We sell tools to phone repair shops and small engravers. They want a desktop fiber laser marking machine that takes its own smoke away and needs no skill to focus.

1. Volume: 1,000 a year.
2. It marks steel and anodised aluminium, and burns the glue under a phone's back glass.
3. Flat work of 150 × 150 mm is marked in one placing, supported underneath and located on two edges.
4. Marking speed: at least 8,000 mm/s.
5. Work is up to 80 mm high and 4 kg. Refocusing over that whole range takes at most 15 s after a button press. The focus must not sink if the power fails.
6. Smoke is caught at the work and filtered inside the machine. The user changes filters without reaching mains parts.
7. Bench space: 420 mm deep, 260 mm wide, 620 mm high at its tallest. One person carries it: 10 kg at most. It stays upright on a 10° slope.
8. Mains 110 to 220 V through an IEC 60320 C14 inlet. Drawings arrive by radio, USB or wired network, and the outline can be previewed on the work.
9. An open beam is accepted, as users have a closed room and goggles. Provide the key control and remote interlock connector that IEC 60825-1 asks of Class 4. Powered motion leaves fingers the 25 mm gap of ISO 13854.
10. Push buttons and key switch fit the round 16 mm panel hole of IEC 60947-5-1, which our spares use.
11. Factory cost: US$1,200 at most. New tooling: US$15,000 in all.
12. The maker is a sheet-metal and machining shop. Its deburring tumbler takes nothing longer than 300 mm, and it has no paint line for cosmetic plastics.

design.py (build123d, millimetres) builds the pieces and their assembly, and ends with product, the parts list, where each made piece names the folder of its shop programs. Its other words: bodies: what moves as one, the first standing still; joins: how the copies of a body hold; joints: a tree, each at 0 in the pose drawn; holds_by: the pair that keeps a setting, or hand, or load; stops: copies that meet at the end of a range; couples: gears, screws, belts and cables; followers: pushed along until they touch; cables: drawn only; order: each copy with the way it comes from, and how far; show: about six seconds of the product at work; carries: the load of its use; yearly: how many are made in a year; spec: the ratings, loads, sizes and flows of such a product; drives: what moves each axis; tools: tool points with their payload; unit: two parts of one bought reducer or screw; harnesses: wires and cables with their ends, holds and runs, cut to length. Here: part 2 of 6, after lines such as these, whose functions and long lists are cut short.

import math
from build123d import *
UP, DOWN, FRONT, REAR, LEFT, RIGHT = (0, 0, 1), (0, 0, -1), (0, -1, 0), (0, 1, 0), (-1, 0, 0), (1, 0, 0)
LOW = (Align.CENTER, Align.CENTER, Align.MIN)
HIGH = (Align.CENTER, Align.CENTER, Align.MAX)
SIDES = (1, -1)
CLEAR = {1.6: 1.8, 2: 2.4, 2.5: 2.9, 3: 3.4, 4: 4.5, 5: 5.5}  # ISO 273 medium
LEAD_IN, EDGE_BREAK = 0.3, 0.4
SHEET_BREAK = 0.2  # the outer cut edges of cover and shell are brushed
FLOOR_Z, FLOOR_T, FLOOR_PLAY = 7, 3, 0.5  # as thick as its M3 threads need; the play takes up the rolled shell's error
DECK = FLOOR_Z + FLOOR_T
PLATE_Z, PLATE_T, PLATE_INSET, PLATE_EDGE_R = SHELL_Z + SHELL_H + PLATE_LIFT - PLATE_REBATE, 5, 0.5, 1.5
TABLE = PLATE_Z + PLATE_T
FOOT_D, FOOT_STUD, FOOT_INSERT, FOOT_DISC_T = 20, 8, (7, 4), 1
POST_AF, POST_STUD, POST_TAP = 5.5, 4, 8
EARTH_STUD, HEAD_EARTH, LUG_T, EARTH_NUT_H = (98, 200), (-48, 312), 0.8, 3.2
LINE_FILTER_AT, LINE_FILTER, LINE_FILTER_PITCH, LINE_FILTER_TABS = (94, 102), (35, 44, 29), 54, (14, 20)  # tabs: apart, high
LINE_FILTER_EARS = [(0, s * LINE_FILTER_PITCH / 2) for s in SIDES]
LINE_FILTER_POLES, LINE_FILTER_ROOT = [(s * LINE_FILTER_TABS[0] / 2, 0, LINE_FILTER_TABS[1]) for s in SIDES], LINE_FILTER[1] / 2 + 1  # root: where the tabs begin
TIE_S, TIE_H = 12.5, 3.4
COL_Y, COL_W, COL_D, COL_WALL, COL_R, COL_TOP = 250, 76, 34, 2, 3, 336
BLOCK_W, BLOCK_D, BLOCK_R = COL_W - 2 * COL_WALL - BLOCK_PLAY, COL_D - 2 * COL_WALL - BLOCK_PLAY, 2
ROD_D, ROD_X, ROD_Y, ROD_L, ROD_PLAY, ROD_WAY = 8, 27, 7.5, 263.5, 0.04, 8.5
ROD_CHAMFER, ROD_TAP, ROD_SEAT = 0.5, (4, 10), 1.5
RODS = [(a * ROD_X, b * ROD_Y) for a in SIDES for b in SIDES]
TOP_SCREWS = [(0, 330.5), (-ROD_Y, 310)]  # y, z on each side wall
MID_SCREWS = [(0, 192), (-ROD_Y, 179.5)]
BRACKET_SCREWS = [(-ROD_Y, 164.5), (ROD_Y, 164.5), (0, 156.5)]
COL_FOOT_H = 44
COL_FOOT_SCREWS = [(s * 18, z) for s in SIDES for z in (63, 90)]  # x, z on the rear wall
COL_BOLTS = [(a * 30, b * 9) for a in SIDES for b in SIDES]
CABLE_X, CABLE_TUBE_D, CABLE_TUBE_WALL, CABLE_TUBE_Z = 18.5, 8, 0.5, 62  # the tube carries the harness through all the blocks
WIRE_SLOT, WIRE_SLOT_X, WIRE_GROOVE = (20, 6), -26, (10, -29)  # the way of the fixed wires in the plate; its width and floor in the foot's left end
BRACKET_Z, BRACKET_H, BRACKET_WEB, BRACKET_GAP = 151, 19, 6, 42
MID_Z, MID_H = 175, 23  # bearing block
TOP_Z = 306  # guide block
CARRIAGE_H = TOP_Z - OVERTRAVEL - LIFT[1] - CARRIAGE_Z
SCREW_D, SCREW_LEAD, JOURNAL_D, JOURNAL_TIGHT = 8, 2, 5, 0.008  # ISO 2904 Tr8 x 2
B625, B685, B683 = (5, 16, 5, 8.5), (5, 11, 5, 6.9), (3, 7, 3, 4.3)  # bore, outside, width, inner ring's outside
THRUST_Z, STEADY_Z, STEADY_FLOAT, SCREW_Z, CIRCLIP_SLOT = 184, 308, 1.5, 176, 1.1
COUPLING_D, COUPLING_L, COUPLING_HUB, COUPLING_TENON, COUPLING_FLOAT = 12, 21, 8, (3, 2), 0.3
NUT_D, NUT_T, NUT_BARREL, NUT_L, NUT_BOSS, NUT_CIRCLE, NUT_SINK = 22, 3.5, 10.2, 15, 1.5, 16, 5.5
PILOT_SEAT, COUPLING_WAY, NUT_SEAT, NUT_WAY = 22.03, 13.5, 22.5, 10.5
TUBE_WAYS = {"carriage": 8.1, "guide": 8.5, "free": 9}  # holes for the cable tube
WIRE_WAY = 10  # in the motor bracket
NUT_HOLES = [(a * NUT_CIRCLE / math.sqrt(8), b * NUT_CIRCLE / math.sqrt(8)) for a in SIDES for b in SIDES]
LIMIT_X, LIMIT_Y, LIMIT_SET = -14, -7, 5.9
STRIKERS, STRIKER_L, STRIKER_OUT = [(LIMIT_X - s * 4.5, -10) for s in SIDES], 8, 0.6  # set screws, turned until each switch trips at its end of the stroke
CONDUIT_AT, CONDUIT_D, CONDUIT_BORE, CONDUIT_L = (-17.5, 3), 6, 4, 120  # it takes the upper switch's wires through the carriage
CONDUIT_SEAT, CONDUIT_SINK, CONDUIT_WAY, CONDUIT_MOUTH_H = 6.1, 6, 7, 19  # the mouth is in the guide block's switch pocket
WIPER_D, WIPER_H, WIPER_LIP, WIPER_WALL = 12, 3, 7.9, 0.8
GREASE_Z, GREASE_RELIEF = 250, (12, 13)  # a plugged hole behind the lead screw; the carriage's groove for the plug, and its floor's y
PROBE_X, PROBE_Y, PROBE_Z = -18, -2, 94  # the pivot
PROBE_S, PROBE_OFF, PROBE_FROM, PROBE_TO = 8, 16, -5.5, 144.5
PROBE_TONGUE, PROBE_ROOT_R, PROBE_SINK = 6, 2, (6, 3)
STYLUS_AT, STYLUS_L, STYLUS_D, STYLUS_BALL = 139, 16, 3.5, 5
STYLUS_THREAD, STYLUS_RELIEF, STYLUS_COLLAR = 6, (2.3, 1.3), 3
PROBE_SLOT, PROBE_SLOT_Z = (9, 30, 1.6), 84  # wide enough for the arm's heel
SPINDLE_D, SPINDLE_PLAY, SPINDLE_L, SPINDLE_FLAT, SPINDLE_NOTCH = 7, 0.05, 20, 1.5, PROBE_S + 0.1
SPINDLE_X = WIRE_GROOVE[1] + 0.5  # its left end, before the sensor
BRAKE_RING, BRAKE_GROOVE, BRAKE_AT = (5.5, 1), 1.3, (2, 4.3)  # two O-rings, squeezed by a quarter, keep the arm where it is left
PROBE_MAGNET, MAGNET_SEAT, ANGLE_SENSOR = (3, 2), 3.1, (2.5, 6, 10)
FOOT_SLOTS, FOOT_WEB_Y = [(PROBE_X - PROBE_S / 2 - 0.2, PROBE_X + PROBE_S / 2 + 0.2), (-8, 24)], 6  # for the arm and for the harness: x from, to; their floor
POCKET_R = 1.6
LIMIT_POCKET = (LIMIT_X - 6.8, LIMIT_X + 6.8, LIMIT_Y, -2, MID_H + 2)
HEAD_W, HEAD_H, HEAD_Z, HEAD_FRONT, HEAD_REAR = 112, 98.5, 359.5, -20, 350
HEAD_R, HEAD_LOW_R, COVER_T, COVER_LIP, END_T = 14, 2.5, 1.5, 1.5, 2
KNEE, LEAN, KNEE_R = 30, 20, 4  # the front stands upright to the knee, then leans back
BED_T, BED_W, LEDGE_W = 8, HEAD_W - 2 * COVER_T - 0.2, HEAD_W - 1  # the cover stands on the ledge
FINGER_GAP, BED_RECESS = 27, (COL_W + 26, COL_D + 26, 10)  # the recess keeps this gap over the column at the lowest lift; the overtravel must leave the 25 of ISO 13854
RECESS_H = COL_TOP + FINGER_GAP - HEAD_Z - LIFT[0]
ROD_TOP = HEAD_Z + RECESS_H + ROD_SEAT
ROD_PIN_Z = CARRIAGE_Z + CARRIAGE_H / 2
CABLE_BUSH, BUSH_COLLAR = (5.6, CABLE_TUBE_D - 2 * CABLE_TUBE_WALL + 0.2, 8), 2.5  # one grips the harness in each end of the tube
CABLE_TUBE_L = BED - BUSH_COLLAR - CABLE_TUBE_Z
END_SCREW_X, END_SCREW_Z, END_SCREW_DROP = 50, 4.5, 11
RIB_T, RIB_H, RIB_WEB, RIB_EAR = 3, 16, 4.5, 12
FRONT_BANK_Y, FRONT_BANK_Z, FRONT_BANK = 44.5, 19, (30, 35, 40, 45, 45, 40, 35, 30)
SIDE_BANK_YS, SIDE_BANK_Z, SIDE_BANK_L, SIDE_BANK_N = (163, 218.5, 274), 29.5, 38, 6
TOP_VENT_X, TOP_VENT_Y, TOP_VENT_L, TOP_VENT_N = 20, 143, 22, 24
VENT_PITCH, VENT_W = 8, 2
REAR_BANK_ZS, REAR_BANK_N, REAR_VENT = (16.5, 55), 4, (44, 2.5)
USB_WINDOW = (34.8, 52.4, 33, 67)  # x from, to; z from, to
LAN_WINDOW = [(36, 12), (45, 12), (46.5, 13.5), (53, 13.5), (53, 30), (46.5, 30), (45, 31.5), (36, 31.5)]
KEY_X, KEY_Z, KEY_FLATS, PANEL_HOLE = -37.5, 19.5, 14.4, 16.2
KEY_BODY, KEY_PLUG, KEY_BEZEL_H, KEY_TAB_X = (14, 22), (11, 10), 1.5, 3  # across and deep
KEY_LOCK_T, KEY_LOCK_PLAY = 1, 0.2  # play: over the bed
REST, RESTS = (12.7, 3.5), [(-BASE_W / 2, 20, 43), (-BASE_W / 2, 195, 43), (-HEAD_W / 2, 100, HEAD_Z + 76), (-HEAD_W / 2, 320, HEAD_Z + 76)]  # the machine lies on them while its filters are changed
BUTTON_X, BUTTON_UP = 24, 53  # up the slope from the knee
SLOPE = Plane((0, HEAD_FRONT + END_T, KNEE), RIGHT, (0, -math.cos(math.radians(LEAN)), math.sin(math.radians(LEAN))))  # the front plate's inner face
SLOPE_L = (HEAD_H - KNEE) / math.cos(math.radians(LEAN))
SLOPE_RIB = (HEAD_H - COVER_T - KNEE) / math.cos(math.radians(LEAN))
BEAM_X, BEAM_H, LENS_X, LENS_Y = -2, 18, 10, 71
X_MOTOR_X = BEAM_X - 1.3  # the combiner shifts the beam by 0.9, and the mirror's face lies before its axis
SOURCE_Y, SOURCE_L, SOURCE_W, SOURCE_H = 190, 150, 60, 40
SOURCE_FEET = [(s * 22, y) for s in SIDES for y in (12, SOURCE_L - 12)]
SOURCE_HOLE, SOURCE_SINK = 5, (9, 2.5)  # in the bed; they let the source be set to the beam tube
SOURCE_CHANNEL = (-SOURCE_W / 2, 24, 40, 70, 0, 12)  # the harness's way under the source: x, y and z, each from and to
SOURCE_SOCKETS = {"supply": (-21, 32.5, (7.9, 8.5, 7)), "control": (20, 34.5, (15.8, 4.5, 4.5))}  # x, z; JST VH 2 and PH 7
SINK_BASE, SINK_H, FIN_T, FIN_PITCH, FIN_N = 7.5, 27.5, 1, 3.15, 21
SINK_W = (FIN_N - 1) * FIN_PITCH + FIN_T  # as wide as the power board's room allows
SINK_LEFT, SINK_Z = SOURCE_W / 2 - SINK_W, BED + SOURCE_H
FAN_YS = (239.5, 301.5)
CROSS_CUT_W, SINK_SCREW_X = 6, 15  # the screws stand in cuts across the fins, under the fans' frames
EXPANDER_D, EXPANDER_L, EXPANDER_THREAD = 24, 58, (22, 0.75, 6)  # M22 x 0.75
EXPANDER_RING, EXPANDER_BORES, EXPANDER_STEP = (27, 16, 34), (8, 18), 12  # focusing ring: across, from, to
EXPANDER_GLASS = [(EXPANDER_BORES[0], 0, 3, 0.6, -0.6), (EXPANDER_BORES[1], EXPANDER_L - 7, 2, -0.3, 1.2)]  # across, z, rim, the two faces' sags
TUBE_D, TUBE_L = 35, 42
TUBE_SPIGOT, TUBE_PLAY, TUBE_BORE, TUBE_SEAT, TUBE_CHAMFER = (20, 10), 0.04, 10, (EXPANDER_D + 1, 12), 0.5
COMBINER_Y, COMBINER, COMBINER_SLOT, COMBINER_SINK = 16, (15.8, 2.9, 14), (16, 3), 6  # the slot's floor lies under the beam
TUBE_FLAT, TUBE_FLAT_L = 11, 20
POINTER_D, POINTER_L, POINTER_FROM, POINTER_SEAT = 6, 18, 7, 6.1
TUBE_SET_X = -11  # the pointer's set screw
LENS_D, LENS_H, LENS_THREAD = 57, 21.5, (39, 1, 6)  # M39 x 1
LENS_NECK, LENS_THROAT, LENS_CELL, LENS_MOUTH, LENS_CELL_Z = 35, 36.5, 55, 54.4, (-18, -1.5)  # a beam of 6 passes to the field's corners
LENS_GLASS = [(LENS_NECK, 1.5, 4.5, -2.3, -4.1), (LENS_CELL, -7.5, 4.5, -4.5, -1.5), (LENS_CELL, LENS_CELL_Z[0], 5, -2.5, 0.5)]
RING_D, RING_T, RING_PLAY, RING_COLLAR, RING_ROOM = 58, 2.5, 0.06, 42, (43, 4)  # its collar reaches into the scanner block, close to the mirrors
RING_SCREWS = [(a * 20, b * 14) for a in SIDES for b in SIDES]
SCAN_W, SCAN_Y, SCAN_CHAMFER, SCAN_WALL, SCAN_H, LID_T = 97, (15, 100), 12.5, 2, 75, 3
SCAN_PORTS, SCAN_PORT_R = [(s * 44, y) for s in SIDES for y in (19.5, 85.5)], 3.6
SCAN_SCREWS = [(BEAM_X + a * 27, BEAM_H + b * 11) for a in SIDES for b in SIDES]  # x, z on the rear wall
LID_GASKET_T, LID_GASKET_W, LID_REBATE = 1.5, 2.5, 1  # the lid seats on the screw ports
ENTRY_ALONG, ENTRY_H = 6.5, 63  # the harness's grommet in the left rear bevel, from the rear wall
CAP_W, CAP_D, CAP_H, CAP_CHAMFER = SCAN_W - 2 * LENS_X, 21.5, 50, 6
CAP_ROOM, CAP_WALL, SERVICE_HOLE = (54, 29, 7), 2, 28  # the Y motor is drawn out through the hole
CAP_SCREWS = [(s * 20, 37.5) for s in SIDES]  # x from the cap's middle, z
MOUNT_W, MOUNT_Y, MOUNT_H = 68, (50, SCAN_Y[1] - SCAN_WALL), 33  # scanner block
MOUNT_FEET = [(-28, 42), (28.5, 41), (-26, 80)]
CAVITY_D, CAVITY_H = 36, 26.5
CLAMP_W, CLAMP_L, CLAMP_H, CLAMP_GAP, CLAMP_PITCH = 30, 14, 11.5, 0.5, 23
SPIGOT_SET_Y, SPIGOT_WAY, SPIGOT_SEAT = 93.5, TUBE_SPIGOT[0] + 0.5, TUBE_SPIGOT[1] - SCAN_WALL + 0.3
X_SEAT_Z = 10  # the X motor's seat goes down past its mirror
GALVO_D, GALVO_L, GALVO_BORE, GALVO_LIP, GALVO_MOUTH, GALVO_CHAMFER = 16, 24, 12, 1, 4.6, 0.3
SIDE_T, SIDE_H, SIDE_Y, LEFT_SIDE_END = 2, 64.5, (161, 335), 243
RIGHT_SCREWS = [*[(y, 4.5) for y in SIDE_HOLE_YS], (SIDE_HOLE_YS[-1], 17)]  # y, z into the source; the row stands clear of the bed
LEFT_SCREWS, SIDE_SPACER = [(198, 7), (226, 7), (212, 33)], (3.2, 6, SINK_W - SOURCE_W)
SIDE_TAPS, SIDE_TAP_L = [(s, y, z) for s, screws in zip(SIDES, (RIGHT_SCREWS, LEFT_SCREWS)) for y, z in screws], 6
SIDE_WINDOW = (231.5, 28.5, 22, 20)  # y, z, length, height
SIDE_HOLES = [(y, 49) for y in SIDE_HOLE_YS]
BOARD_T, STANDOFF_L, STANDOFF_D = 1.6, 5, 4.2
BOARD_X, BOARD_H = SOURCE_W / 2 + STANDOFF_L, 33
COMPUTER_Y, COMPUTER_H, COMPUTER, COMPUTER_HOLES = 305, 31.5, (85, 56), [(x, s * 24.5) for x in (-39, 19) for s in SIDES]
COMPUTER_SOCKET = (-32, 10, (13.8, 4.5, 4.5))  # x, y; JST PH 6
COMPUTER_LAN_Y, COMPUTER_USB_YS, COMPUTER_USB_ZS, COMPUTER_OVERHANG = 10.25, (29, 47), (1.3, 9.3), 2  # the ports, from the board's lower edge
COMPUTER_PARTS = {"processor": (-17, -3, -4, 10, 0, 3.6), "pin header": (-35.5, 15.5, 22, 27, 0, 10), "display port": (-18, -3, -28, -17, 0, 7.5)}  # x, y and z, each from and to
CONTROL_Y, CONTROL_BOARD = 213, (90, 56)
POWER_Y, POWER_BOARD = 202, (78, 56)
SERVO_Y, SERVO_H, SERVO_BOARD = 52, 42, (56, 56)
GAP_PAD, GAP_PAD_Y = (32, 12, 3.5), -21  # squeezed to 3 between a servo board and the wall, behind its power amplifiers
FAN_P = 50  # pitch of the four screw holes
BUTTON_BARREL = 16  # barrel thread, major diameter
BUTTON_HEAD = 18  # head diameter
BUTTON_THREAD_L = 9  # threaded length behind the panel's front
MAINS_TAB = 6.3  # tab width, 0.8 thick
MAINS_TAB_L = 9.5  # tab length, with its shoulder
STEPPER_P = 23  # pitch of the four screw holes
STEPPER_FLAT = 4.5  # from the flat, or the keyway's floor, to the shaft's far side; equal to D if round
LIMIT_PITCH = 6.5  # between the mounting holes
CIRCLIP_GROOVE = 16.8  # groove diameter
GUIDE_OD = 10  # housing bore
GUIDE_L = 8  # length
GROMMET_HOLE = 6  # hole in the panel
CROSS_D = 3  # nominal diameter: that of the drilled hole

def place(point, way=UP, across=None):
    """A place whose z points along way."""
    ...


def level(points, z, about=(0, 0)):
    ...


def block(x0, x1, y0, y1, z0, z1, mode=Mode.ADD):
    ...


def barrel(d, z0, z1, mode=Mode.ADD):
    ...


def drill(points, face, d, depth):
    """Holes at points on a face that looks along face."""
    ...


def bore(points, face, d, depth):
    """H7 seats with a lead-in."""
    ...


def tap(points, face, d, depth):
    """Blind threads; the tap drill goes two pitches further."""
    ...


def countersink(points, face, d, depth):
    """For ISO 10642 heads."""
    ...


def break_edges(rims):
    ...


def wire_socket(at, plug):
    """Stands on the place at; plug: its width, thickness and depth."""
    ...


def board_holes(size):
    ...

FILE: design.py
def line_filter_window():
    with BuildSketch(Plane.XZ) as window:
        with Locations((0, LINE_FILTER_TABS[1])):
            SlotCenterToCenter(LINE_FILTER_TABS[0], 13)
    return window.sketch


def make_line_filter():
    with BuildPart() as can:
        Box(*LINE_FILTER, align=LOW)
        fillet(can.edges().filter_by(Axis.Z), 3)
        extrude(line_filter_window(), LINE_FILTER[1], both=True, mode=Mode.SUBTRACT)
        with BuildSketch():
            SlotCenterToCenter(LINE_FILTER_PITCH, 10, rotation=90)
        extrude(amount=1)
        drill(level(LINE_FILTER_EARS, 0), DOWN, CLEAR[3], 1)
    return can.part


def make_line_filter_insulator():
    with BuildPart() as insulator:
        extrude(line_filter_window(), LINE_FILTER_ROOT, both=True)
        with Locations(*LINE_FILTER_POLES):
            add(make_line_filter_pole(), mode=Mode.SUBTRACT)
    return insulator.part


def make_line_filter_pole():
    """The way of one core through the filter, with a tab at each end."""
    with BuildPart() as pole:
        Box(0.8, 2 * (LINE_FILTER_ROOT + MAINS_TAB_L), MAINS_TAB)
    return pole.part


def make_tie_mount():
    with BuildPart() as mount:
        with BuildSketch():
            RectangleRounded(TIE_S, TIE_S, 1)
        extrude(amount=1)
        Box(6, 6, TIE_H, align=LOW)
        with Locations(*[Pos(0, 0, 1) * Rot(0, 0, turn) for turn in (0, 90)]):
            Box(TIE_S, 3.2, 1.4, align=LOW, mode=Mode.SUBTRACT)
    return mount.part


def make_foot():
    with BuildPart() as foot:
        Cone(FOOT_D / 2 - 1.5, FOOT_D / 2, FLOOR_Z - FOOT_DISC_T, align=LOW)
        fillet(foot.edges().group_by(Axis.Z)[0], 1)
        barrel(FOOT_INSERT[0], 0, FLOOR_Z, Mode.SUBTRACT)
    return foot.part


def make_foot_insert():
    with BuildPart() as insert:
        barrel(FOOT_D, FLOOR_Z - FOOT_DISC_T, FLOOR_Z)
        barrel(FOOT_INSERT[0], FLOOR_Z - FOOT_INSERT[1], FLOOR_Z)
        barrel(4, 0, FLOOR_Z, Mode.SUBTRACT)
    return insert.part


def make_post(stud=POST_STUD):
    high = PLATE_Z - DECK
    with BuildPart() as post:
        with BuildSketch():
            RegularPolygon(POST_AF / 2, 6, major_radius=False)
        extrude(amount=high)
        barrel(3, 0, POST_TAP, Mode.SUBTRACT)
        if stud:
            barrel(3, high, high + stud)
        else:
            barrel(3, high - POST_TAP, high, Mode.SUBTRACT)
    return post.part


# Column and lift


def side_holes(spots, z0, half, d, depth, kind=drill):
    """The same holes in both narrow sides."""
    for s in SIDES:
        kind([(s * half, y, z - z0) for y, z in spots], (s, 0, 0), d, depth)


def column_block(high, inset=0):
    with BuildSketch() as section:
        RectangleRounded(BLOCK_W - 2 * inset, BLOCK_D - 2 * inset, BLOCK_R)
    extrude(section.sketch, high)


def front_pocket(x0, x1, y, z0, z1):
    """Open to the front face, with the cutter's radius at a closed end."""
    with BuildSketch(Plane.XZ.offset(-y)) as pocket:
        with Locations(((x0 + x1) / 2, (z0 + z1) / 2)):
            RectangleRounded(x1 - x0, z1 - z0, POCKET_R)
    extrude(pocket.sketch, BLOCK_D / 2 + y, dir=FRONT, mode=Mode.SUBTRACT)


def limit_seat(z):
    front_pocket(*LIMIT_POCKET)
    tap([(LIMIT_X + s * LIMIT_PITCH / 2, LIMIT_Y, z) for s in SIDES], FRONT, 1.6, 5)


def make_column():
    high = COL_TOP - TABLE
    with BuildPart() as column:
        with BuildSketch():
            RectangleRounded(COL_W, COL_D, COL_R)
            RectangleRounded(COL_W - 2 * COL_WALL, COL_D - 2 * COL_WALL, COL_R - COL_WALL, mode=Mode.SUBTRACT)
        extrude(amount=high)
        side_holes(TOP_SCREWS + MID_SCREWS, TABLE, COL_W / 2, CLEAR[3], COL_WALL)
        side_holes(BRACKET_SCREWS, TABLE, COL_W / 2, CLEAR[4], COL_WALL)
        drill([(x, COL_D / 2, z - TABLE) for x, z in COL_FOOT_SCREWS], REAR, CLEAR[4], COL_WALL)
        drill([(0, COL_D / 2, GREASE_Z - TABLE)], REAR, GROMMET_HOLE, COL_WALL)
        with BuildSketch(Plane.XZ.offset(COL_D / 2)):
            with Locations((PROBE_X, PROBE_SLOT_Z - TABLE)):
                RectangleRounded(*PROBE_SLOT)
        extrude(amount=-COL_WALL, mode=Mode.SUBTRACT)
    return column.part


def make_column_foot():
    """Its ways are open at one side, so that it goes on over the finished harness."""
    wide, floor = WIRE_GROOVE
    with BuildPart() as foot:
        column_block(COL_FOOT_H)
        for x0, x1 in FOOT_SLOTS:
            block(x0, x1, -BLOCK_D, FOOT_WEB_Y, 0, COL_FOOT_H, Mode.SUBTRACT)
        with BuildSketch(Plane.YZ.offset(floor)):
            Rectangle(wide, COL_FOOT_H, align=(Align.CENTER, Align.MIN))
            SlotCenterPoint((PROBE_Y, COL_FOOT_H), (PROBE_Y, PROBE_Z - TABLE), wide)
        extrude(amount=-BLOCK_W, mode=Mode.SUBTRACT)
        bore([(floor, PROBE_Y, PROBE_Z - TABLE)], LEFT, SPINDLE_D, -floor)
        tap(level(COL_BOLTS, 0), DOWN, 5, 13)
        drill([(x, BLOCK_D / 2, z - TABLE) for x, z in COL_FOOT_SCREWS], REAR, 4, BLOCK_D / 2 - FOOT_WEB_Y)
    return foot.part


def make_motor_bracket():
    with BuildPart() as bracket:
        column_block(BRACKET_H)
        block(-BRACKET_GAP / 2, BRACKET_GAP / 2, -BLOCK_D, BLOCK_D, BRACKET_WEB, BRACKET_H, Mode.SUBTRACT)
        bore([(0, 0, 0)], DOWN, PILOT_SEAT, BRACKET_WEB)  # NEMA 11 face
        drill([(a * STEPPER_P / 2, b * STEPPER_P / 2, 0) for a in SIDES for b in SIDES], DOWN, CLEAR[2.5], BRACKET_WEB)
        drill(level(RODS, 0), DOWN, ROD_WAY, BRACKET_H)
        drill([(CABLE_X, 0, 0)], DOWN, TUBE_WAYS["free"], BRACKET_H)
        drill([(CONDUIT_AT[0], 0, 0)], DOWN, WIRE_WAY, BRACKET_H)
        side_holes(BRACKET_SCREWS, BRACKET_Z, BLOCK_W / 2, 4, 6, tap)
    return bracket.part


def make_bearing_block():
    seat = THRUST_Z - MID_Z
    with BuildPart() as body:
        column_block(MID_H)
        barrel(COUPLING_WAY, 0, seat, Mode.SUBTRACT)
        bore([(0, 0, MID_H)], UP, B625[1], MID_H - seat)  # for bearing 625
        barrel(CIRCLIP_GROOVE, seat + B625[2], seat + B625[2] + CIRCLIP_SLOT, Mode.SUBTRACT)  # DIN 472
        drill(level(RODS, 0), DOWN, ROD_WAY, MID_H)
        bore(level(RODS, MID_H), UP, GUIDE_OD, GUIDE_L)  # for ISO 3547 bushes
        drill([(CABLE_X, 0, 0)], DOWN, TUBE_WAYS["free"], MID_H)
        drill([(*CONDUIT_AT, MID_H)], UP, CONDUIT_BORE, MID_H)
        drill([(*CONDUIT_AT, MID_H)], UP, CONDUIT_SEAT, CONDUIT_SINK)
        limit_seat(MID_H - LIMIT_SET)
        side_holes(MID_SCREWS, MID_Z, BLOCK_W / 2, 3, 5.5, tap)
    return body.part


def make_guide_block():
    """It closes the column's top."""
    high = COL_TOP - TOP_Z
    with BuildPart() as body:
        column_block(high)
        bore([(0, 0, 0)], DOWN, B685[1], STEADY_Z - TOP_Z + B685[2] + STEADY_FLOAT)  # bearing 685 floats in it
        drill(level(RODS, 0), DOWN, ROD_WAY, high)
        bore(level(RODS, high), UP, WIPER_D, WIPER_H)
        bore(level(RODS, high - WIPER_H), UP, GUIDE_OD, GUIDE_L)  # for ISO 3547 bushes
        drill([(CABLE_X, 0, 0)], DOWN, TUBE_WAYS["guide"], high)
        drill([(*CONDUIT_AT, 0)], DOWN, CONDUIT_SEAT, CONDUIT_MOUTH_H + CONDUIT_SEAT)
        drill([(CONDUIT_AT[0], LIMIT_Y, CONDUIT_MOUTH_H)], FRONT, CONDUIT_D, CONDUIT_AT[1] - LIMIT_Y)
        limit_seat(LIMIT_SET)
        side_holes(TOP_SCREWS, TOP_Z, BLOCK_W / 2, 3, 5.5, tap)
    return body.part


def make_carriage():
    with BuildPart() as carriage:
        column_block(CARRIAGE_H, 0.45)
        barrel(NUT_SEAT, 0, NUT_SINK, Mode.SUBTRACT)
        barrel(NUT_WAY, 0, CARRIAGE_H, Mode.SUBTRACT)
        drill(level(NUT_HOLES + STRIKERS, 0), DOWN, 3, CARRIAGE_H)
        drill(level(RODS, 0), DOWN, ROD_D, CARRIAGE_H)
        drill([(CABLE_X, 0, 0)], DOWN, TUBE_WAYS["carriage"], CARRIAGE_H)
        drill([(*CONDUIT_AT, 0)], DOWN, CONDUIT_WAY, CARRIAGE_H)
        block(-GREASE_RELIEF[0] / 2, GREASE_RELIEF[0] / 2, GREASE_RELIEF[1], BLOCK_D, 0, CARRIAGE_H, Mode.SUBTRACT)
        drill([(s * ROD_X, -BLOCK_D / 2, CARRIAGE_H / 2) for s in SIDES], FRONT, CROSS_D, BLOCK_D)
    return carriage.part


def make_guide_rod():
    with BuildPart() as rod:
        barrel(ROD_D - ROD_PLAY, -ROD_L, 0)  # e7
        chamfer(rod.edges().filter_by(GeomType.CIRCLE), ROD_CHAMFER)
        tap([(0, 0, 0)], UP, *ROD_TAP)
        drill([(0, -ROD_D / 2, ROD_PIN_Z - ROD_TOP)], FRONT, CROSS_D, ROD_D)  # it never reaches a bush
    return rod.part


def make_cable_bush():
    """Its flared collar covers the tube's sawn end."""
    bore, outside, long = CABLE_BUSH
    top = long + BUSH_COLLAR
    with BuildPart() as bush:
        with BuildSketch(Plane.XZ):
            Polygon((bore / 2, 0), (outside / 2, 0), (outside / 2, long), (CABLE_TUBE_D / 2, long), (CABLE_TUBE_D / 2, top), (CABLE_TUBE_D / 2 - 0.5, top), (bore / 2, long - 1), align=None)
        revolve(axis=Axis.Z)
    return bush.part


def make_cable_tube():
    with BuildPart() as tube:
        with BuildSketch():
            Circle(CABLE_TUBE_D / 2)
            Circle(CABLE_TUBE_D / 2 - CABLE_TUBE_WALL, mode=Mode.SUBTRACT)
        extrude(amount=CABLE_TUBE_L)
    return tube.part


def make_switch_conduit():
    return make_ring(CONDUIT_BORE, CONDUIT_D, CONDUIT_L)


def make_rod_wiper():
    """Its lip points up, away from the bush."""
    lip, root, case, rim = WIPER_LIP / 2, ROD_WAY / 2, WIPER_D / 2 - WIPER_WALL, WIPER_D / 2
    with BuildPart() as wiper:
        with BuildSketch(Plane.XZ):
            Polygon((root, 0), (rim, 0), (rim, WIPER_H), (case, WIPER_H), (case, WIPER_WALL), (root, WIPER_H), (lip, WIPER_H), align=None)
        revolve(axis=Axis.Z)
    return wiper.part


def make_lead_screw():
    with BuildPart() as screw:
        barrel(JOURNAL_D + JOURNAL_TIGHT, 0, STEADY_Z + B685[2] + 0.5 - SCREW_Z)
        chamfer(screw.edges().filter_by(GeomType.CIRCLE), 0.3)
        barrel(SCREW_D, THRUST_Z + B625[2] - SCREW_Z, STEADY_Z - SCREW_Z)
        block(-JOURNAL_D, JOURNAL_D, -JOURNAL_D, JOURNAL_D / 2 - STEPPER_FLAT, 0, COUPLING_HUB - 1, Mode.SUBTRACT)  # flat for the coupling's screw
    return screw.part


def make_lead_nut():  # from the flange's seat
    with BuildPart() as nut:
        barrel(NUT_D, -NUT_T, 0)
        barrel(NUT_BARREL, -NUT_T - NUT_BOSS, NUT_L - NUT_T - NUT_BOSS)
        barrel(SCREW_D + 0.1, -NUT_L, NUT_L, Mode.SUBTRACT)
        drill(level(NUT_HOLES, 0), UP, CLEAR[3], NUT_T)
    return nut.part


def make_coupling_hub():  # from the coupling's middle
    wide, high = COUPLING_TENON
    face, end = COUPLING_L / 2 - COUPLING_HUB, COUPLING_L / 2
    with BuildPart() as hub:
        barrel(COUPLING_D, face - high, end - 0.5)
        for s in SIDES:
            block(s * wide / 2, s * COUPLING_D, -COUPLING_D, COUPLING_D, 0, face, Mode.SUBTRACT)
        barrel(8, face, end)  # bears on the inner ring only
        barrel(JOURNAL_D + 0.02, 0, end, Mode.SUBTRACT)
        for way in (FRONT, LEFT):
            drill([Vector(way) * COUPLING_D / 2 + (0, 0, (face + end) / 2)], way, 3, COUPLING_D / 2)
    return hub.part


def make_coupling_disc():
    """It slides on both hubs' tenons, and so takes up 0.5 between the axes of motor and screw."""
    wide, high = COUPLING_TENON
    half = COUPLING_L / 2 - COUPLING_HUB - COUPLING_FLOAT
    with BuildPart() as disc:
        barrel(COUPLING_D, -half, half)
        block(-wide / 2, wide / 2, -COUPLING_D, COUPLING_D, half - high, half, Mode.SUBTRACT)
        block(-COUPLING_D, COUPLING_D, -wide / 2, wide / 2, -half, high - half, Mode.SUBTRACT)
    return disc.part


def probe_blank():
    """About its pivot, stowed upright."""
    with BuildPart() as arm:
        block(-PROBE_S / 2, PROBE_S / 2, -PROBE_OFF - PROBE_S, -PROBE_OFF, PROBE_FROM, PROBE_TO)
        fillet(arm.edges().filter_by(Axis.X).group_by(Axis.Z)[-1], 2)
        with BuildSketch(Plane.YZ):  # the tongue goes through the column's wall to the spindle's flat
            Polygon((-PROBE_OFF, PROBE_FROM), (-SPINDLE_FLAT, -PROBE_TONGUE / 2), (-SPINDLE_FLAT, PROBE_TONGUE / 2), (-PROBE_OFF, PROBE_TONGUE / 2), align=None)
        extrude(amount=PROBE_S / 2, both=True)
        fillet(arm.edges().sort_by_distance((0, -PROBE_OFF, PROBE_TONGUE / 2))[0], PROBE_ROOT_R)
    return arm.part


def make_probe_arm():
    with BuildPart() as arm:
        add(probe_blank())
        drill([(0, -PROBE_OFF, STYLUS_AT)], REAR, 3, PROBE_S)
        for hole in ((CLEAR[3], PROBE_OFF + PROBE_S), PROBE_SINK):
            drill([(0, -PROBE_OFF - PROBE_S, 0)], FRONT, *hole)
    return arm.part


def make_probe_spindle():
    """Along z from the magnet's end; the arm's tongue sits in its notch."""
    middle = PROBE_X - SPINDLE_X
    with BuildPart() as spindle:
        barrel(SPINDLE_D - SPINDLE_PLAY, 0, SPINDLE_L)
        for z in BRAKE_AT:
            with Locations((0, 0, z - BRAKE_GROOVE / 2)):
                add(make_ring(BRAKE_RING[0], SPINDLE_D, BRAKE_GROOVE), mode=Mode.SUBTRACT)
        barrel(MAGNET_SEAT, 0, PROBE_MAGNET[1], Mode.SUBTRACT)
        block(-SPINDLE_D, -SPINDLE_FLAT, -SPINDLE_D, SPINDLE_D, middle - SPINDLE_NOTCH / 2, middle + SPINDLE_NOTCH / 2, Mode.SUBTRACT)
        drill([(-SPINDLE_FLAT, 0, middle)], LEFT, 3, SPINDLE_D)
    return spindle.part


def make_stylus():
    with BuildPart() as stylus:
        barrel(3, -STYLUS_THREAD, -STYLUS_RELIEF[1])  # M3
        chamfer(stylus.edges().group_by(Axis.Z)[0], 0.35)
        barrel(STYLUS_RELIEF[0], -STYLUS_RELIEF[1], 0)
        barrel(STYLUS_BALL, 0, STYLUS_COLLAR)
        barrel(STYLUS_D, 0, STYLUS_L - STYLUS_BALL / 2)
        with Locations((0, 0, STYLUS_L - STYLUS_BALL / 2)):
            Sphere(STYLUS_BALL / 2)
        fillet(stylus.edges().filter_by(GeomType.CIRCLE).filter_by(lambda e: math.isclose(e.radius, STYLUS_D / 2)), 0.5)
    return stylus.part


def make_angle_sensor():
    with BuildPart() as sensor:
        Box(*ANGLE_SENSOR, align=(Align.MAX, Align.CENTER, Align.CENTER))
    return sensor.part


# Head: bed and skin


def arch(wide, z0, z1, top_r, low_r=0):
    """The head's section."""
    with BuildSketch() as section:
        with Locations((0, z0)):
            Rectangle(wide, z1 - z0, align=(Align.CENTER, Align.MIN))
        fillet(section.vertices().group_by(Axis.Y)[-1], top_r)
        if low_r:
            fillet(section.vertices().group_by(Axis.Y)[0], low_r)
    return section.sketch


def make_optical_bed():
    y0, y1 = HEAD_FRONT + END_T, HEAD_REAR - END_T
    with BuildPart() as bed:
        block(-BED_W / 2, BED_W / 2, y0, y1, 0, BED_T)
        block(-LEDGE_W / 2, LEDGE_W / 2, y0, y1, 0, COVER_LIP)
        long_edges = bed.edges().filter_by(Axis.Y).group_by(Axis.Z)
        chamfer(long_edges[0] + long_edges[-1], EDGE_BREAK)
        bore([(LENS_X, LENS_Y, BED_T)], UP, RING_D, BED_T)  # locates the scanner by its lens ring
        with BuildSketch():
            with Locations((0, COL_Y)):
                RectangleRounded(*BED_RECESS)
        extrude(amount=RECESS_H, mode=Mode.SUBTRACT)
        bore(level(RODS, RECESS_H, (0, COL_Y)), DOWN, ROD_D, ROD_SEAT)
        countersink(level(RODS, BED_T, (0, COL_Y)), UP, 4, BED_T)
        drill([(CABLE_X, COL_Y, BED_T)], UP, TUBE_WAYS["guide"], BED_T)
        countersink(level(MOUNT_FEET, 0), DOWN, 4, BED_T)
        for hole in ((SOURCE_HOLE, BED_T), SOURCE_SINK):
            drill(level(SOURCE_FEET, 0, (0, SOURCE_Y)), DOWN, *hole)
        tap([(*HEAD_EARTH, BED_T)], UP, 3, 5.5)
        for y, face in ((y0, FRONT), (y1, REAR)):
            tap([(s * END_SCREW_X, y, END_SCREW_Z) for s in SIDES], face, 3, 8)
    return bed.part


def cover_front(z):
    """The y of the cover's slanted front edge."""
    return HEAD_FRONT + END_T + (z - KNEE) * math.tan(math.radians(LEAN))


def brow_cut():
    """What the laser and the brush take off before the cover's upper front edge, which stands square to the sheet; x forward, y from the shoulders' axes."""
    reach = 2 * COVER_T
    Polygon((0, HEAD_R - reach), (reach, HEAD_R - reach), (reach, HEAD_R + reach), (-reach - SHEET_BREAK, HEAD_R + reach), (0, HEAD_R - SHEET_BREAK), align=None)


def make_head_cover():
    y0, y1 = HEAD_FRONT + END_T, HEAD_REAR - END_T
    with BuildPart() as cover:
        with BuildSketch(Plane.YZ) as side:
            Polygon((y0, COVER_LIP), (y1, COVER_LIP), (y1, HEAD_H), (cover_front(HEAD_H), HEAD_H), (y0, KNEE), align=None)
            fillet(side.vertices().filter_by_position(Axis.Y, KNEE - 1, KNEE + 1), KNEE_R)
        extrude(amount=HEAD_W / 2, both=True)
        rear = Plane.XZ.offset(-y1)
        extrude(rear * arch(HEAD_W, 0, HEAD_H, HEAD_R), y1 - y0, mode=Mode.INTERSECT)
        extrude(rear * arch(HEAD_W - 2 * COVER_T, 0, HEAD_H - COVER_T, HEAD_R - COVER_T), y1 - y0, mode=Mode.SUBTRACT)
        crown, centre = HEAD_W / 2 - HEAD_R, HEAD_H - HEAD_R
        with BuildSketch(Plane((0, cover_front(HEAD_H) + 0.05, centre), FRONT, LEFT)):
            brow_cut()
        extrude(amount=crown, both=True, mode=Mode.SUBTRACT)
        for s in SIDES:
            for a in map(math.radians, range(0, 91, 15)):
                with BuildSketch(Plane((s * crown, cover_front(centre + HEAD_R * math.cos(a)) + 0.05, centre), FRONT, (-math.cos(a), 0, s * math.sin(a)))):
                    brow_cut()
            loft(mode=Mode.SUBTRACT)
        with BuildSketch(Plane.YZ):
            for k, long in enumerate(FRONT_BANK):
                with Locations((FRONT_BANK_Y, FRONT_BANK_Z + k * VENT_PITCH)):
                    SlotOverall(long, VENT_W)
            with Locations(*[(y, SIDE_BANK_Z + k * VENT_PITCH) for y in SIDE_BANK_YS for k in range(SIDE_BANK_N)]):
                SlotOverall(SIDE_BANK_L, VENT_W)
        extrude(amount=HEAD_W, both=True, mode=Mode.SUBTRACT)
        with BuildSketch(Plane.XY.offset(HEAD_H)):
            with Locations(*[(s * TOP_VENT_X, TOP_VENT_Y + k * VENT_PITCH) for s in SIDES for k in range(TOP_VENT_N)]):
                SlotOverall(TOP_VENT_L, VENT_W)
        extrude(amount=-COVER_T, mode=Mode.SUBTRACT)
        left, right, top = (cover.faces().sort_by(Axis((0, 0, 0), way))[-1] for way in (LEFT, RIGHT, UP))
        break_edges([f.edges().sort_by(Axis.Z)[0] for f in (left, right)] + [w for f in (left, right, top) for w in f.inner_wires()])
    return cover.part


def make_cover_rib():
    """Welded into each end of the cover, for the end plates' upper screws; y = 0 is its top edge."""
    wide = HEAD_W - 2 * COVER_T
    with BuildPart() as rib:
        extrude(arch(wide, -RIB_H, 0, HEAD_R - 0.5, 1), RIB_T)
        extrude(arch(wide - 2 * RIB_EAR, -RIB_H, -RIB_WEB, 5), RIB_T, mode=Mode.SUBTRACT)
        drill([(s * END_SCREW_X, -END_SCREW_DROP, 0) for s in SIDES], DOWN, 3, RIB_T)
    return rib.part


def make_front_plate():
    tangent = KNEE_R * math.tan(math.radians(LEAN / 2))
    with BuildPart() as plate:
        block(-HEAD_W / 2, HEAD_W / 2, HEAD_FRONT, HEAD_FRONT + END_T, 0, KNEE - tangent)
        fillet(plate.edges().filter_by(Axis.Y).group_by(Axis.Z)[0], HEAD_LOW_R)
        revolve(plate.faces().sort_by(Axis.Z)[-1], Axis((0, HEAD_FRONT + END_T + KNEE_R, KNEE - tangent), LEFT), LEAN)
        extrude(SLOPE * arch(HEAD_W, tangent, SLOPE_L - 0.4, HEAD_R + 0.5), END_T)
        with BuildSketch(SLOPE):
            with Locations(*[(s * BUTTON_X, BUTTON_UP) for s in SIDES]):
                Circle(PANEL_HOLE / 2)  # IEC 60947-5-1, size 16
            with Locations(*[(s * END_SCREW_X, SLOPE_RIB - END_SCREW_DROP) for s in SIDES]):
                Circle(CLEAR[3] / 2)
        extrude(amount=END_T, mode=Mode.SUBTRACT)
        drill([(s * END_SCREW_X, HEAD_FRONT, END_SCREW_Z) for s in SIDES], FRONT, CLEAR[3], END_T)
    return plate.part


REAR_SCREWS = [(s * END_SCREW_X, z) for z in (END_SCREW_Z, HEAD_H - COVER_T - END_SCREW_DROP) for s in SIDES]


def make_rear_plate():
    """Flat, seen from inside."""
    x0, x1, z0, z1 = USB_WINDOW
    with BuildPart() as plate:
        extrude(arch(HEAD_W, 0, HEAD_H, HEAD_R, HEAD_LOW_R), END_T)
        with BuildSketch():
            with Locations(*[(0, z + k * VENT_PITCH) for z in REAR_BANK_ZS for k in range(REAR_BANK_N)]):
                SlotOverall(*REAR_VENT)
            with Locations(((x0 + x1) / 2, (z0 + z1) / 2)):
                RectangleRounded(x1 - x0, z1 - z0, 1)
            Polygon(*LAN_WINDOW, align=None)
            with Locations(*REAR_SCREWS):
                Circle(CLEAR[3] / 2)
        with BuildSketch():
            with Locations((KEY_X, KEY_Z)):
                Circle(PANEL_HOLE / 2)  # IEC 60947-5-1, size 16
        extrude(amount=END_T, mode=Mode.SUBTRACT)
    return plate.part


def make_key_lock_plate():
    """It grips the key switch's flats behind the round hole; its lower edge bears on the bed and takes the key's torque."""
    side = 2 * (KEY_Z - BED_T - KEY_LOCK_PLAY)
    with BuildPart() as plate:
        with BuildSketch():
            RectangleRounded(side, side, 0.5)
        extrude(amount=KEY_LOCK_T)
        with BuildSketch():
            Circle(PANEL_HOLE / 2)
            Rectangle(PANEL_HOLE, KEY_FLATS, mode=Mode.INTERSECT)
        extrude(amount=KEY_LOCK_T, mode=Mode.SUBTRACT)
    return plate.part


def make_side_rest():
    with BuildPart() as rest:
        Cone(REST[0] / 2, REST[0] / 2 - 1.5, REST[1], align=LOW)
    return rest.part


def make_key_switch_body():
    with BuildPart() as body:
        barrel(BUTTON_HEAD, 0, KEY_BEZEL_H)
        chamfer(body.edges().group_by(Axis.Z)[-1], 0.6)
        with BuildSketch():
            Circle(BUTTON_BARREL / 2)  # M16 x 1
            Rectangle(BUTTON_BARREL, KEY_FLATS - 0.2, mode=Mode.INTERSECT)
        extrude(amount=-BUTTON_THREAD_L)
        barrel(KEY_BODY[0], -KEY_BODY[1], 0)
        with Locations(*[(s * KEY_TAB_X, 0, -KEY_BODY[1]) for s in SIDES]):
            Box(0.5, 2.8, 12)
        barrel(KEY_PLUG[0] + 0.2, -KEY_PLUG[1], KEY_BEZEL_H, Mode.SUBTRACT)
    return body.part


def make_key_switch_plug():
    with BuildPart() as plug:
        barrel(KEY_PLUG[0], 0.1 - KEY_PLUG[1], KEY_BEZEL_H)
        block(-0.8, 0.8, -3.5, 3.5, -8, KEY_BEZEL_H, Mode.SUBTRACT)
    return plug.part

# Head: source, cooling, optics


def make_laser_source():
    """From the middle of its front bottom edge."""
    with BuildPart() as source:
        block(-SOURCE_W / 2, SOURCE_W / 2, 0, SOURCE_L, 0, SOURCE_H)
        block(*SOURCE_CHANNEL, Mode.SUBTRACT)
        drill([(BEAM_X, 0, BEAM_H)], FRONT, EXPANDER_THREAD[0], EXPANDER_THREAD[2] + 1)
        drill([(BEAM_X, 0, BEAM_H)], FRONT, 6, 10)  # exit window
        for x, z, plug in SOURCE_SOCKETS.values():
            wire_socket(place((x, 0, z), FRONT), plug)
        for s, y, z in SIDE_TAPS:
            drill([(s * SOURCE_W / 2, y - SOURCE_Y, z)], (s, 0, 0), 3, SIDE_TAP_L)
        drill(level(SOURCE_FEET, 0), DOWN, 4, 10)
        drill(level(SINK_SCREWS, SOURCE_H), UP, 3, 5.5)
    return source.part


CROSS_CUT_YS = sorted(y - SOURCE_Y + s * FAN_P / 2 for y in FAN_YS for s in SIDES)
FAN_SCREWS = [(s * FAN_P / 2, y) for y in CROSS_CUT_YS for s in SIDES]
SINK_SCREWS = [(s * SINK_SCREW_X, y) for y in (CROSS_CUT_YS[0], CROSS_CUT_YS[-1]) for s in SIDES]


def make_heat_sink():
    """Skived; it lies on the source in thermal paste, flush on the right."""
    middle = SINK_LEFT + SINK_W / 2
    with BuildPart() as sink:
        with BuildSketch(Plane.XZ):
            with Locations((middle, 0)):
                Rectangle(SINK_W, SINK_BASE, align=(Align.CENTER, Align.MIN))
                with GridLocations(FIN_PITCH, 0, FIN_N, 1):
                    Rectangle(FIN_T, SINK_H, align=(Align.CENTER, Align.MIN))
        extrude(amount=-SOURCE_L)
        with Locations(*[(middle, y, SINK_BASE) for y in CROSS_CUT_YS]):
            Box(SINK_W, CROSS_CUT_W, SINK_H, align=LOW, mode=Mode.SUBTRACT)
        drill(level(SINK_SCREWS, 0), DOWN, CLEAR[3], SINK_BASE)
        drill(level(FAN_SCREWS, 0), DOWN, 3, SINK_BASE)
    return sink.part


def side_plate(end, holes, standoffs, window=None):
    """Flat: x is the product's y, and y the height above the bed."""
    with BuildPart() as plate:
        with BuildSketch():
            with Locations((SIDE_Y[0], 0.5)):
                RectangleRounded(end - SIDE_Y[0], SIDE_H - 0.5, 1, align=(Align.MIN, Align.MIN))
            if window:
                with Locations(window[:2]):
                    RectangleRounded(*window[2:], 1, mode=Mode.SUBTRACT)
        extrude(amount=SIDE_T)
        drill(level(holes, 0), DOWN, CLEAR[3], SIDE_T)
        drill(standoffs, DOWN, STANDOFF_D, SIDE_T)
    return plate.part


def make_right_side_plate():
    return side_plate(SIDE_Y[1], RIGHT_SCREWS + SIDE_HOLES, level(board_holes(CONTROL_BOARD), 0, (CONTROL_Y, BOARD_H)) + level(COMPUTER_HOLES, 0, (COMPUTER_Y, COMPUTER_H)), SIDE_WINDOW)


def make_left_side_plate():
    return side_plate(LEFT_SIDE_END, LEFT_SCREWS, level(board_holes(POWER_BOARD), 0, (POWER_Y, BOARD_H)))


def bare_board(size):
    with BuildPart() as board:
        with BuildSketch():
            RectangleRounded(*size, 2)
        extrude(amount=BOARD_T)
        drill(level(board_holes(size), 0), DOWN, 3.2, BOARD_T)
    return board.part


def make_controller_board():
    return bare_board(CONTROL_BOARD)


def make_power_board():
    return bare_board(POWER_BOARD)


def make_servo_board():
    return bare_board(SERVO_BOARD)


def make_gap_pad():
    with BuildPart() as pad:
        Box(*GAP_PAD, align=LOW)
    return pad.part


def make_computer():
    """Its ports look along +x: one RJ45 and two double USB-A."""
    mouth, low = COMPUTER[0] / 2 + COMPUTER_OVERHANG, -COMPUTER[1] / 2
    with BuildPart() as computer:
        with BuildSketch():
            RectangleRounded(*COMPUTER, 3)
        extrude(amount=BOARD_T)
        drill(level(COMPUTER_HOLES, 0), DOWN, 2.75, BOARD_T)
        with Locations((mouth, low + COMPUTER_LAN_Y, BOARD_T)):
            block(-21, 0, -8, 8, 0, 13.5)
            block(-14, 0, -5.9, 5.9, 3.5, 11, Mode.SUBTRACT)
            block(-14, 0, -2, 2, 1, 3.5, Mode.SUBTRACT)
        with Locations(*[(mouth, low + y, BOARD_T) for y in COMPUTER_USB_YS]):
            block(-17, 0, -7.2, 7.2, 0, 15.5)
            for z in COMPUTER_USB_ZS:
                block(-9, 0, -6.25, 6.25, z, z + 5.1, Mode.SUBTRACT)
                block(-9, -0.5, -5.5, 5.5, z + 2.6, z + 4.4)
        for extent in COMPUTER_PARTS.values():
            block(*extent)
        wire_socket(place((*COMPUTER_SOCKET[:2], BOARD_T), UP, FRONT), COMPUTER_SOCKET[2])
    return computer.part


def make_beam_tube():
    """Along z from the scanner's rear wall; -y is up. It carries combiner and pointer, and covers the expander's nose."""
    with BuildPart() as tube:
        barrel(TUBE_D, 0, TUBE_L)
        barrel(TUBE_SPIGOT[0] - TUBE_PLAY, -TUBE_SPIGOT[1], 0)
        ends = tube.edges().filter_by(GeomType.CIRCLE).group_by(Axis.Z)
        chamfer(ends[0] + ends[-1], TUBE_CHAMFER)
        barrel(TUBE_BORE, -TUBE_SPIGOT[1], TUBE_L, Mode.SUBTRACT)
        barrel(TUBE_SEAT[0], TUBE_L - TUBE_SEAT[1], TUBE_L, Mode.SUBTRACT)
        block(-TUBE_D, TUBE_D, -TUBE_D, -TUBE_FLAT, COMBINER_Y - TUBE_FLAT_L / 2, COMBINER_Y + TUBE_FLAT_L / 2, Mode.SUBTRACT)
        with BuildSketch(Plane.XZ.offset(TUBE_FLAT)):
            with Locations((0, COMBINER_Y)):
                SlotCenterToCenter(*COMBINER_SLOT, rotation=-45)
        extrude(amount=-TUBE_FLAT - COMBINER_SINK, mode=Mode.SUBTRACT)
        drill([(-TUBE_D / 2, 0, COMBINER_Y)], LEFT, POINTER_SEAT, TUBE_D / 2)
        drill([(TUBE_SET_X, -TUBE_FLAT, COMBINER_Y)], FRONT, 3, TUBE_FLAT)
    return tube.part


def make_combiner():
    with BuildPart() as glass:
        Box(*COMBINER, align=LOW)
    return glass.part


def make_red_pointer():
    with BuildPart() as pointer:
        barrel(POINTER_D, 0, POINTER_L)
        barrel(2.5, 0, 2, Mode.SUBTRACT)
    return pointer.part


def make_expander_barrel():  # from the source's face
    with BuildPart() as body:
        barrel(EXPANDER_D, 0, EXPANDER_L)
        barrel(*EXPANDER_RING)
        barrel(EXPANDER_THREAD[0], -EXPANDER_THREAD[2], 0)
        barrel(EXPANDER_BORES[0], -EXPANDER_THREAD[2], EXPANDER_STEP, Mode.SUBTRACT)
        barrel(EXPANDER_BORES[1], EXPANDER_STEP, EXPANDER_L, Mode.SUBTRACT)
    return body.part


def lens_element(d, z, edge, low_sag, top_sag):
    """A lens with its rim from z to z + edge; each face's middle lies its sag above its rim."""
    with BuildSketch(Plane.XZ) as section:
        with BuildLine():
            for rim, sag in ((z, low_sag), (z + edge, top_sag)):
                TangentArc((0, rim + sag), (d / 2, rim), tangent=(1, 0))
            Line((d / 2, z), (d / 2, z + edge))
            Line((0, z + low_sag), (0, z + edge + top_sag))
        make_face()
    revolve(section.sketch, Axis.Z)


def make_expander_glass():
    with BuildPart() as glass:
        for element in EXPANDER_GLASS:
            lens_element(*element)
    return glass.part


def make_lens_barrel():
    """From its shoulder."""
    with BuildPart() as body:
        barrel(LENS_D, -LENS_H, 0)
        chamfer(body.edges().group_by(Axis.Z)[0], 0.5)
        barrel(LENS_THREAD[0], 0, LENS_THREAD[2])
        barrel(LENS_NECK, LENS_CELL_Z[1], LENS_THREAD[2], Mode.SUBTRACT)
        barrel(LENS_THROAT, LENS_CELL_Z[1], LENS_GLASS[0][1], Mode.SUBTRACT)
        barrel(LENS_CELL, *LENS_CELL_Z, Mode.SUBTRACT)
        barrel(LENS_MOUTH, -LENS_H, LENS_CELL_Z[1], Mode.SUBTRACT)  # retaining ring
        Cone(LENS_THROAT / 2 - LENS_CELL_Z[1], LENS_THROAT / 2, -LENS_CELL_Z[1], align=HIGH, mode=Mode.SUBTRACT)
    return body.part


def make_lens_glass():
    with BuildPart() as glass:
        for element in LENS_GLASS:
            lens_element(*element)
    return glass.part


def make_lens_ring():
    with BuildPart() as ring:
        barrel(RING_D - RING_PLAY, 0, RING_T)
        barrel(RING_COLLAR, 0, LENS_THREAD[2])
        barrel(LENS_THREAD[0], 0, LENS_THREAD[2], Mode.SUBTRACT)  # M39 x 1
        countersink(level(RING_SCREWS, 0), DOWN, 3, RING_T)
    return ring.part


# Scanner


def make_scanner_block():
    """The X motor stands in a half seat on top, the Y motor lies in one in front; the mirrors meet over the lens."""
    y0, y1 = MOUNT_Y
    with BuildPart() as body:
        block(-MOUNT_W / 2, MOUNT_W / 2, y0, y1, 0, MOUNT_H)
        block(-MOUNT_W / 2, MOUNT_W / 2, y0 - CLAMP_L, y0, 0, BEAM_H)
        block(X_MOTOR_X, X_MOTOR_X + GALVO_D, LENS_Y - CLAMP_W / 2, LENS_Y + CLAMP_W / 2, MOUNT_H, MOUNT_H + CLAMP_L)
        drill([(LENS_X, LENS_Y, 0)], DOWN, CAVITY_D, CAVITY_H)
        drill([(LENS_X, LENS_Y, 0)], DOWN, *RING_ROOM)
        drill([(X_MOTOR_X, LENS_Y, MOUNT_H + CLAMP_L)], UP, GALVO_D, MOUNT_H + CLAMP_L - X_SEAT_Z)
        drill([(LENS_X, y0 - CLAMP_L, BEAM_H)], FRONT, GALVO_D, LENS_Y - y0 + CLAMP_L)
        drill([(BEAM_X, y1, BEAM_H)], REAR, TUBE_BORE, y1 - LENS_Y)
        bore([(BEAM_X, y1, BEAM_H)], REAR, TUBE_SPIGOT[0], SPIGOT_SEAT)
        drill([(BEAM_X, SPIGOT_SET_Y, MOUNT_H)], UP, 3, MOUNT_H - BEAM_H)
        tap([(X_MOTOR_X, LENS_Y + s * CLAMP_PITCH / 2, MOUNT_H + CLAMP_L / 2) for s in SIDES], LEFT, 3, 6.5)
        tap([(LENS_X + s * CLAMP_PITCH / 2, y0 - CLAMP_L / 2, BEAM_H) for s in SIDES], UP, 3, 6.5)
        tap(level(RING_SCREWS, 0, (LENS_X, LENS_Y)), DOWN, 3, 7)
        tap(level(MOUNT_FEET, 0), DOWN, 4, 9.5)
        tap([(x, y1, z) for x, z in SCAN_SCREWS], REAR, 3, 7)
    return body.part


def make_galvo_clamp():  # about the motor's axis, the screws along x
    with BuildPart() as clamp:
        block(CLAMP_GAP, CLAMP_H, -CLAMP_W / 2, CLAMP_W / 2, -CLAMP_L / 2 + 0.2, CLAMP_L / 2 - 0.2)
        barrel(GALVO_D, -CLAMP_L, CLAMP_L, Mode.SUBTRACT)
        drill([(CLAMP_H, s * CLAMP_PITCH / 2, 0) for s in SIDES], RIGHT, CLEAR[3], CLAMP_H)
    return clamp.part


def scanner_outline(inset=0):
    half = [(SCAN_W / 2, SCAN_Y[0]), (SCAN_W / 2, SCAN_Y[1] - SCAN_CHAMFER), (SCAN_W / 2 - SCAN_CHAMFER, SCAN_Y[1])]
    with BuildSketch() as outline:
        Polygon(*half, *[(-x, y) for x, y in reversed(half)], align=None)
        if inset:
            offset(amount=-inset)
        fillet(outline.vertices(), 0.8)
    return outline.sketch


def scanner_profile():
    with BuildSketch() as hollow:
        add(scanner_outline(SCAN_WALL))
        with Locations(*SCAN_PORTS):
            Circle(SCAN_PORT_R, mode=Mode.SUBTRACT)
        fillet(hollow.edges().filter_by(GeomType.CIRCLE).filter_by(lambda e: math.isclose(e.radius, SCAN_PORT_R)).vertices(), 0.8)
    return scanner_outline() - hollow.sketch


def harness_entry(z):
    """On the outside of the left rear bevel."""
    return place(Vector(SCAN_CHAMFER - SCAN_W / 2, SCAN_Y[1], z) + Vector(-1, -1).normalized() * ENTRY_ALONG, Vector(-1, 1).normalized(), UP)


def make_scanner_housing():
    """A hollow extrusion with four screw ports; the servo boards give their heat to its walls."""
    with BuildPart() as housing:
        extrude(scanner_profile(), SCAN_H)
        tap(level(SCAN_PORTS, SCAN_H), UP, 2.5, 7)
        drill([(BEAM_X, SCAN_Y[1], BEAM_H)], REAR, SPIGOT_WAY, SCAN_WALL)
        drill([(x, SCAN_Y[1], z) for x, z in SCAN_SCREWS], REAR, CLEAR[3], SCAN_WALL)
        side_holes([(SERVO_Y + y, SERVO_H + z) for y, z in board_holes(SERVO_BOARD)], 0, SCAN_W / 2, STANDOFF_D, SCAN_WALL)
        drill([(LENS_X, SCAN_Y[0], BEAM_H)], FRONT, SERVICE_HOLE, SCAN_WALL)
        drill([(LENS_X + x, SCAN_Y[0], z) for x, z in CAP_SCREWS], FRONT, CLEAR[3], SCAN_WALL)
        with Locations(harness_entry(ENTRY_H)):
            Hole(GROMMET_HOLE / 2, 2 * SCAN_WALL)
    return housing.part


def make_motor_cap():
    """From the middle of its rear bottom edge; it shuts the housing in front of the Y motor."""
    with BuildPart() as cap:
        block(-CAP_W / 2, CAP_W / 2, -CAP_D, 0, 0, CAP_H)
        chamfer(cap.edges().filter_by(Axis.Y).group_by(Axis.Z)[-1], CAP_CHAMFER)
        with BuildSketch(Plane.XZ):
            with Locations((0, BEAM_H)):
                RectangleRounded(*CAP_ROOM)
        extrude(amount=CAP_D - CAP_WALL, mode=Mode.SUBTRACT)
        tap([(x, 0, z) for x, z in CAP_SCREWS], REAR, 3, 7)
    return cap.part


def make_lid_gasket():  # squeezed by a third, it keeps the fans' dust off the mirrors
    with BuildPart() as gasket:
        extrude(scanner_outline() - scanner_outline(LID_GASKET_W), LID_GASKET_T)
    return gasket.part


def make_scanner_lid():
    with BuildPart() as lid:
        extrude(scanner_outline(LID_GASKET_W), LID_REBATE)
        extrude(Plane.XY.offset(LID_REBATE) * scanner_outline(), LID_T - LID_REBATE)
        countersink(level(SCAN_PORTS, LID_T), UP, 2.5, LID_T)
    return lid.part
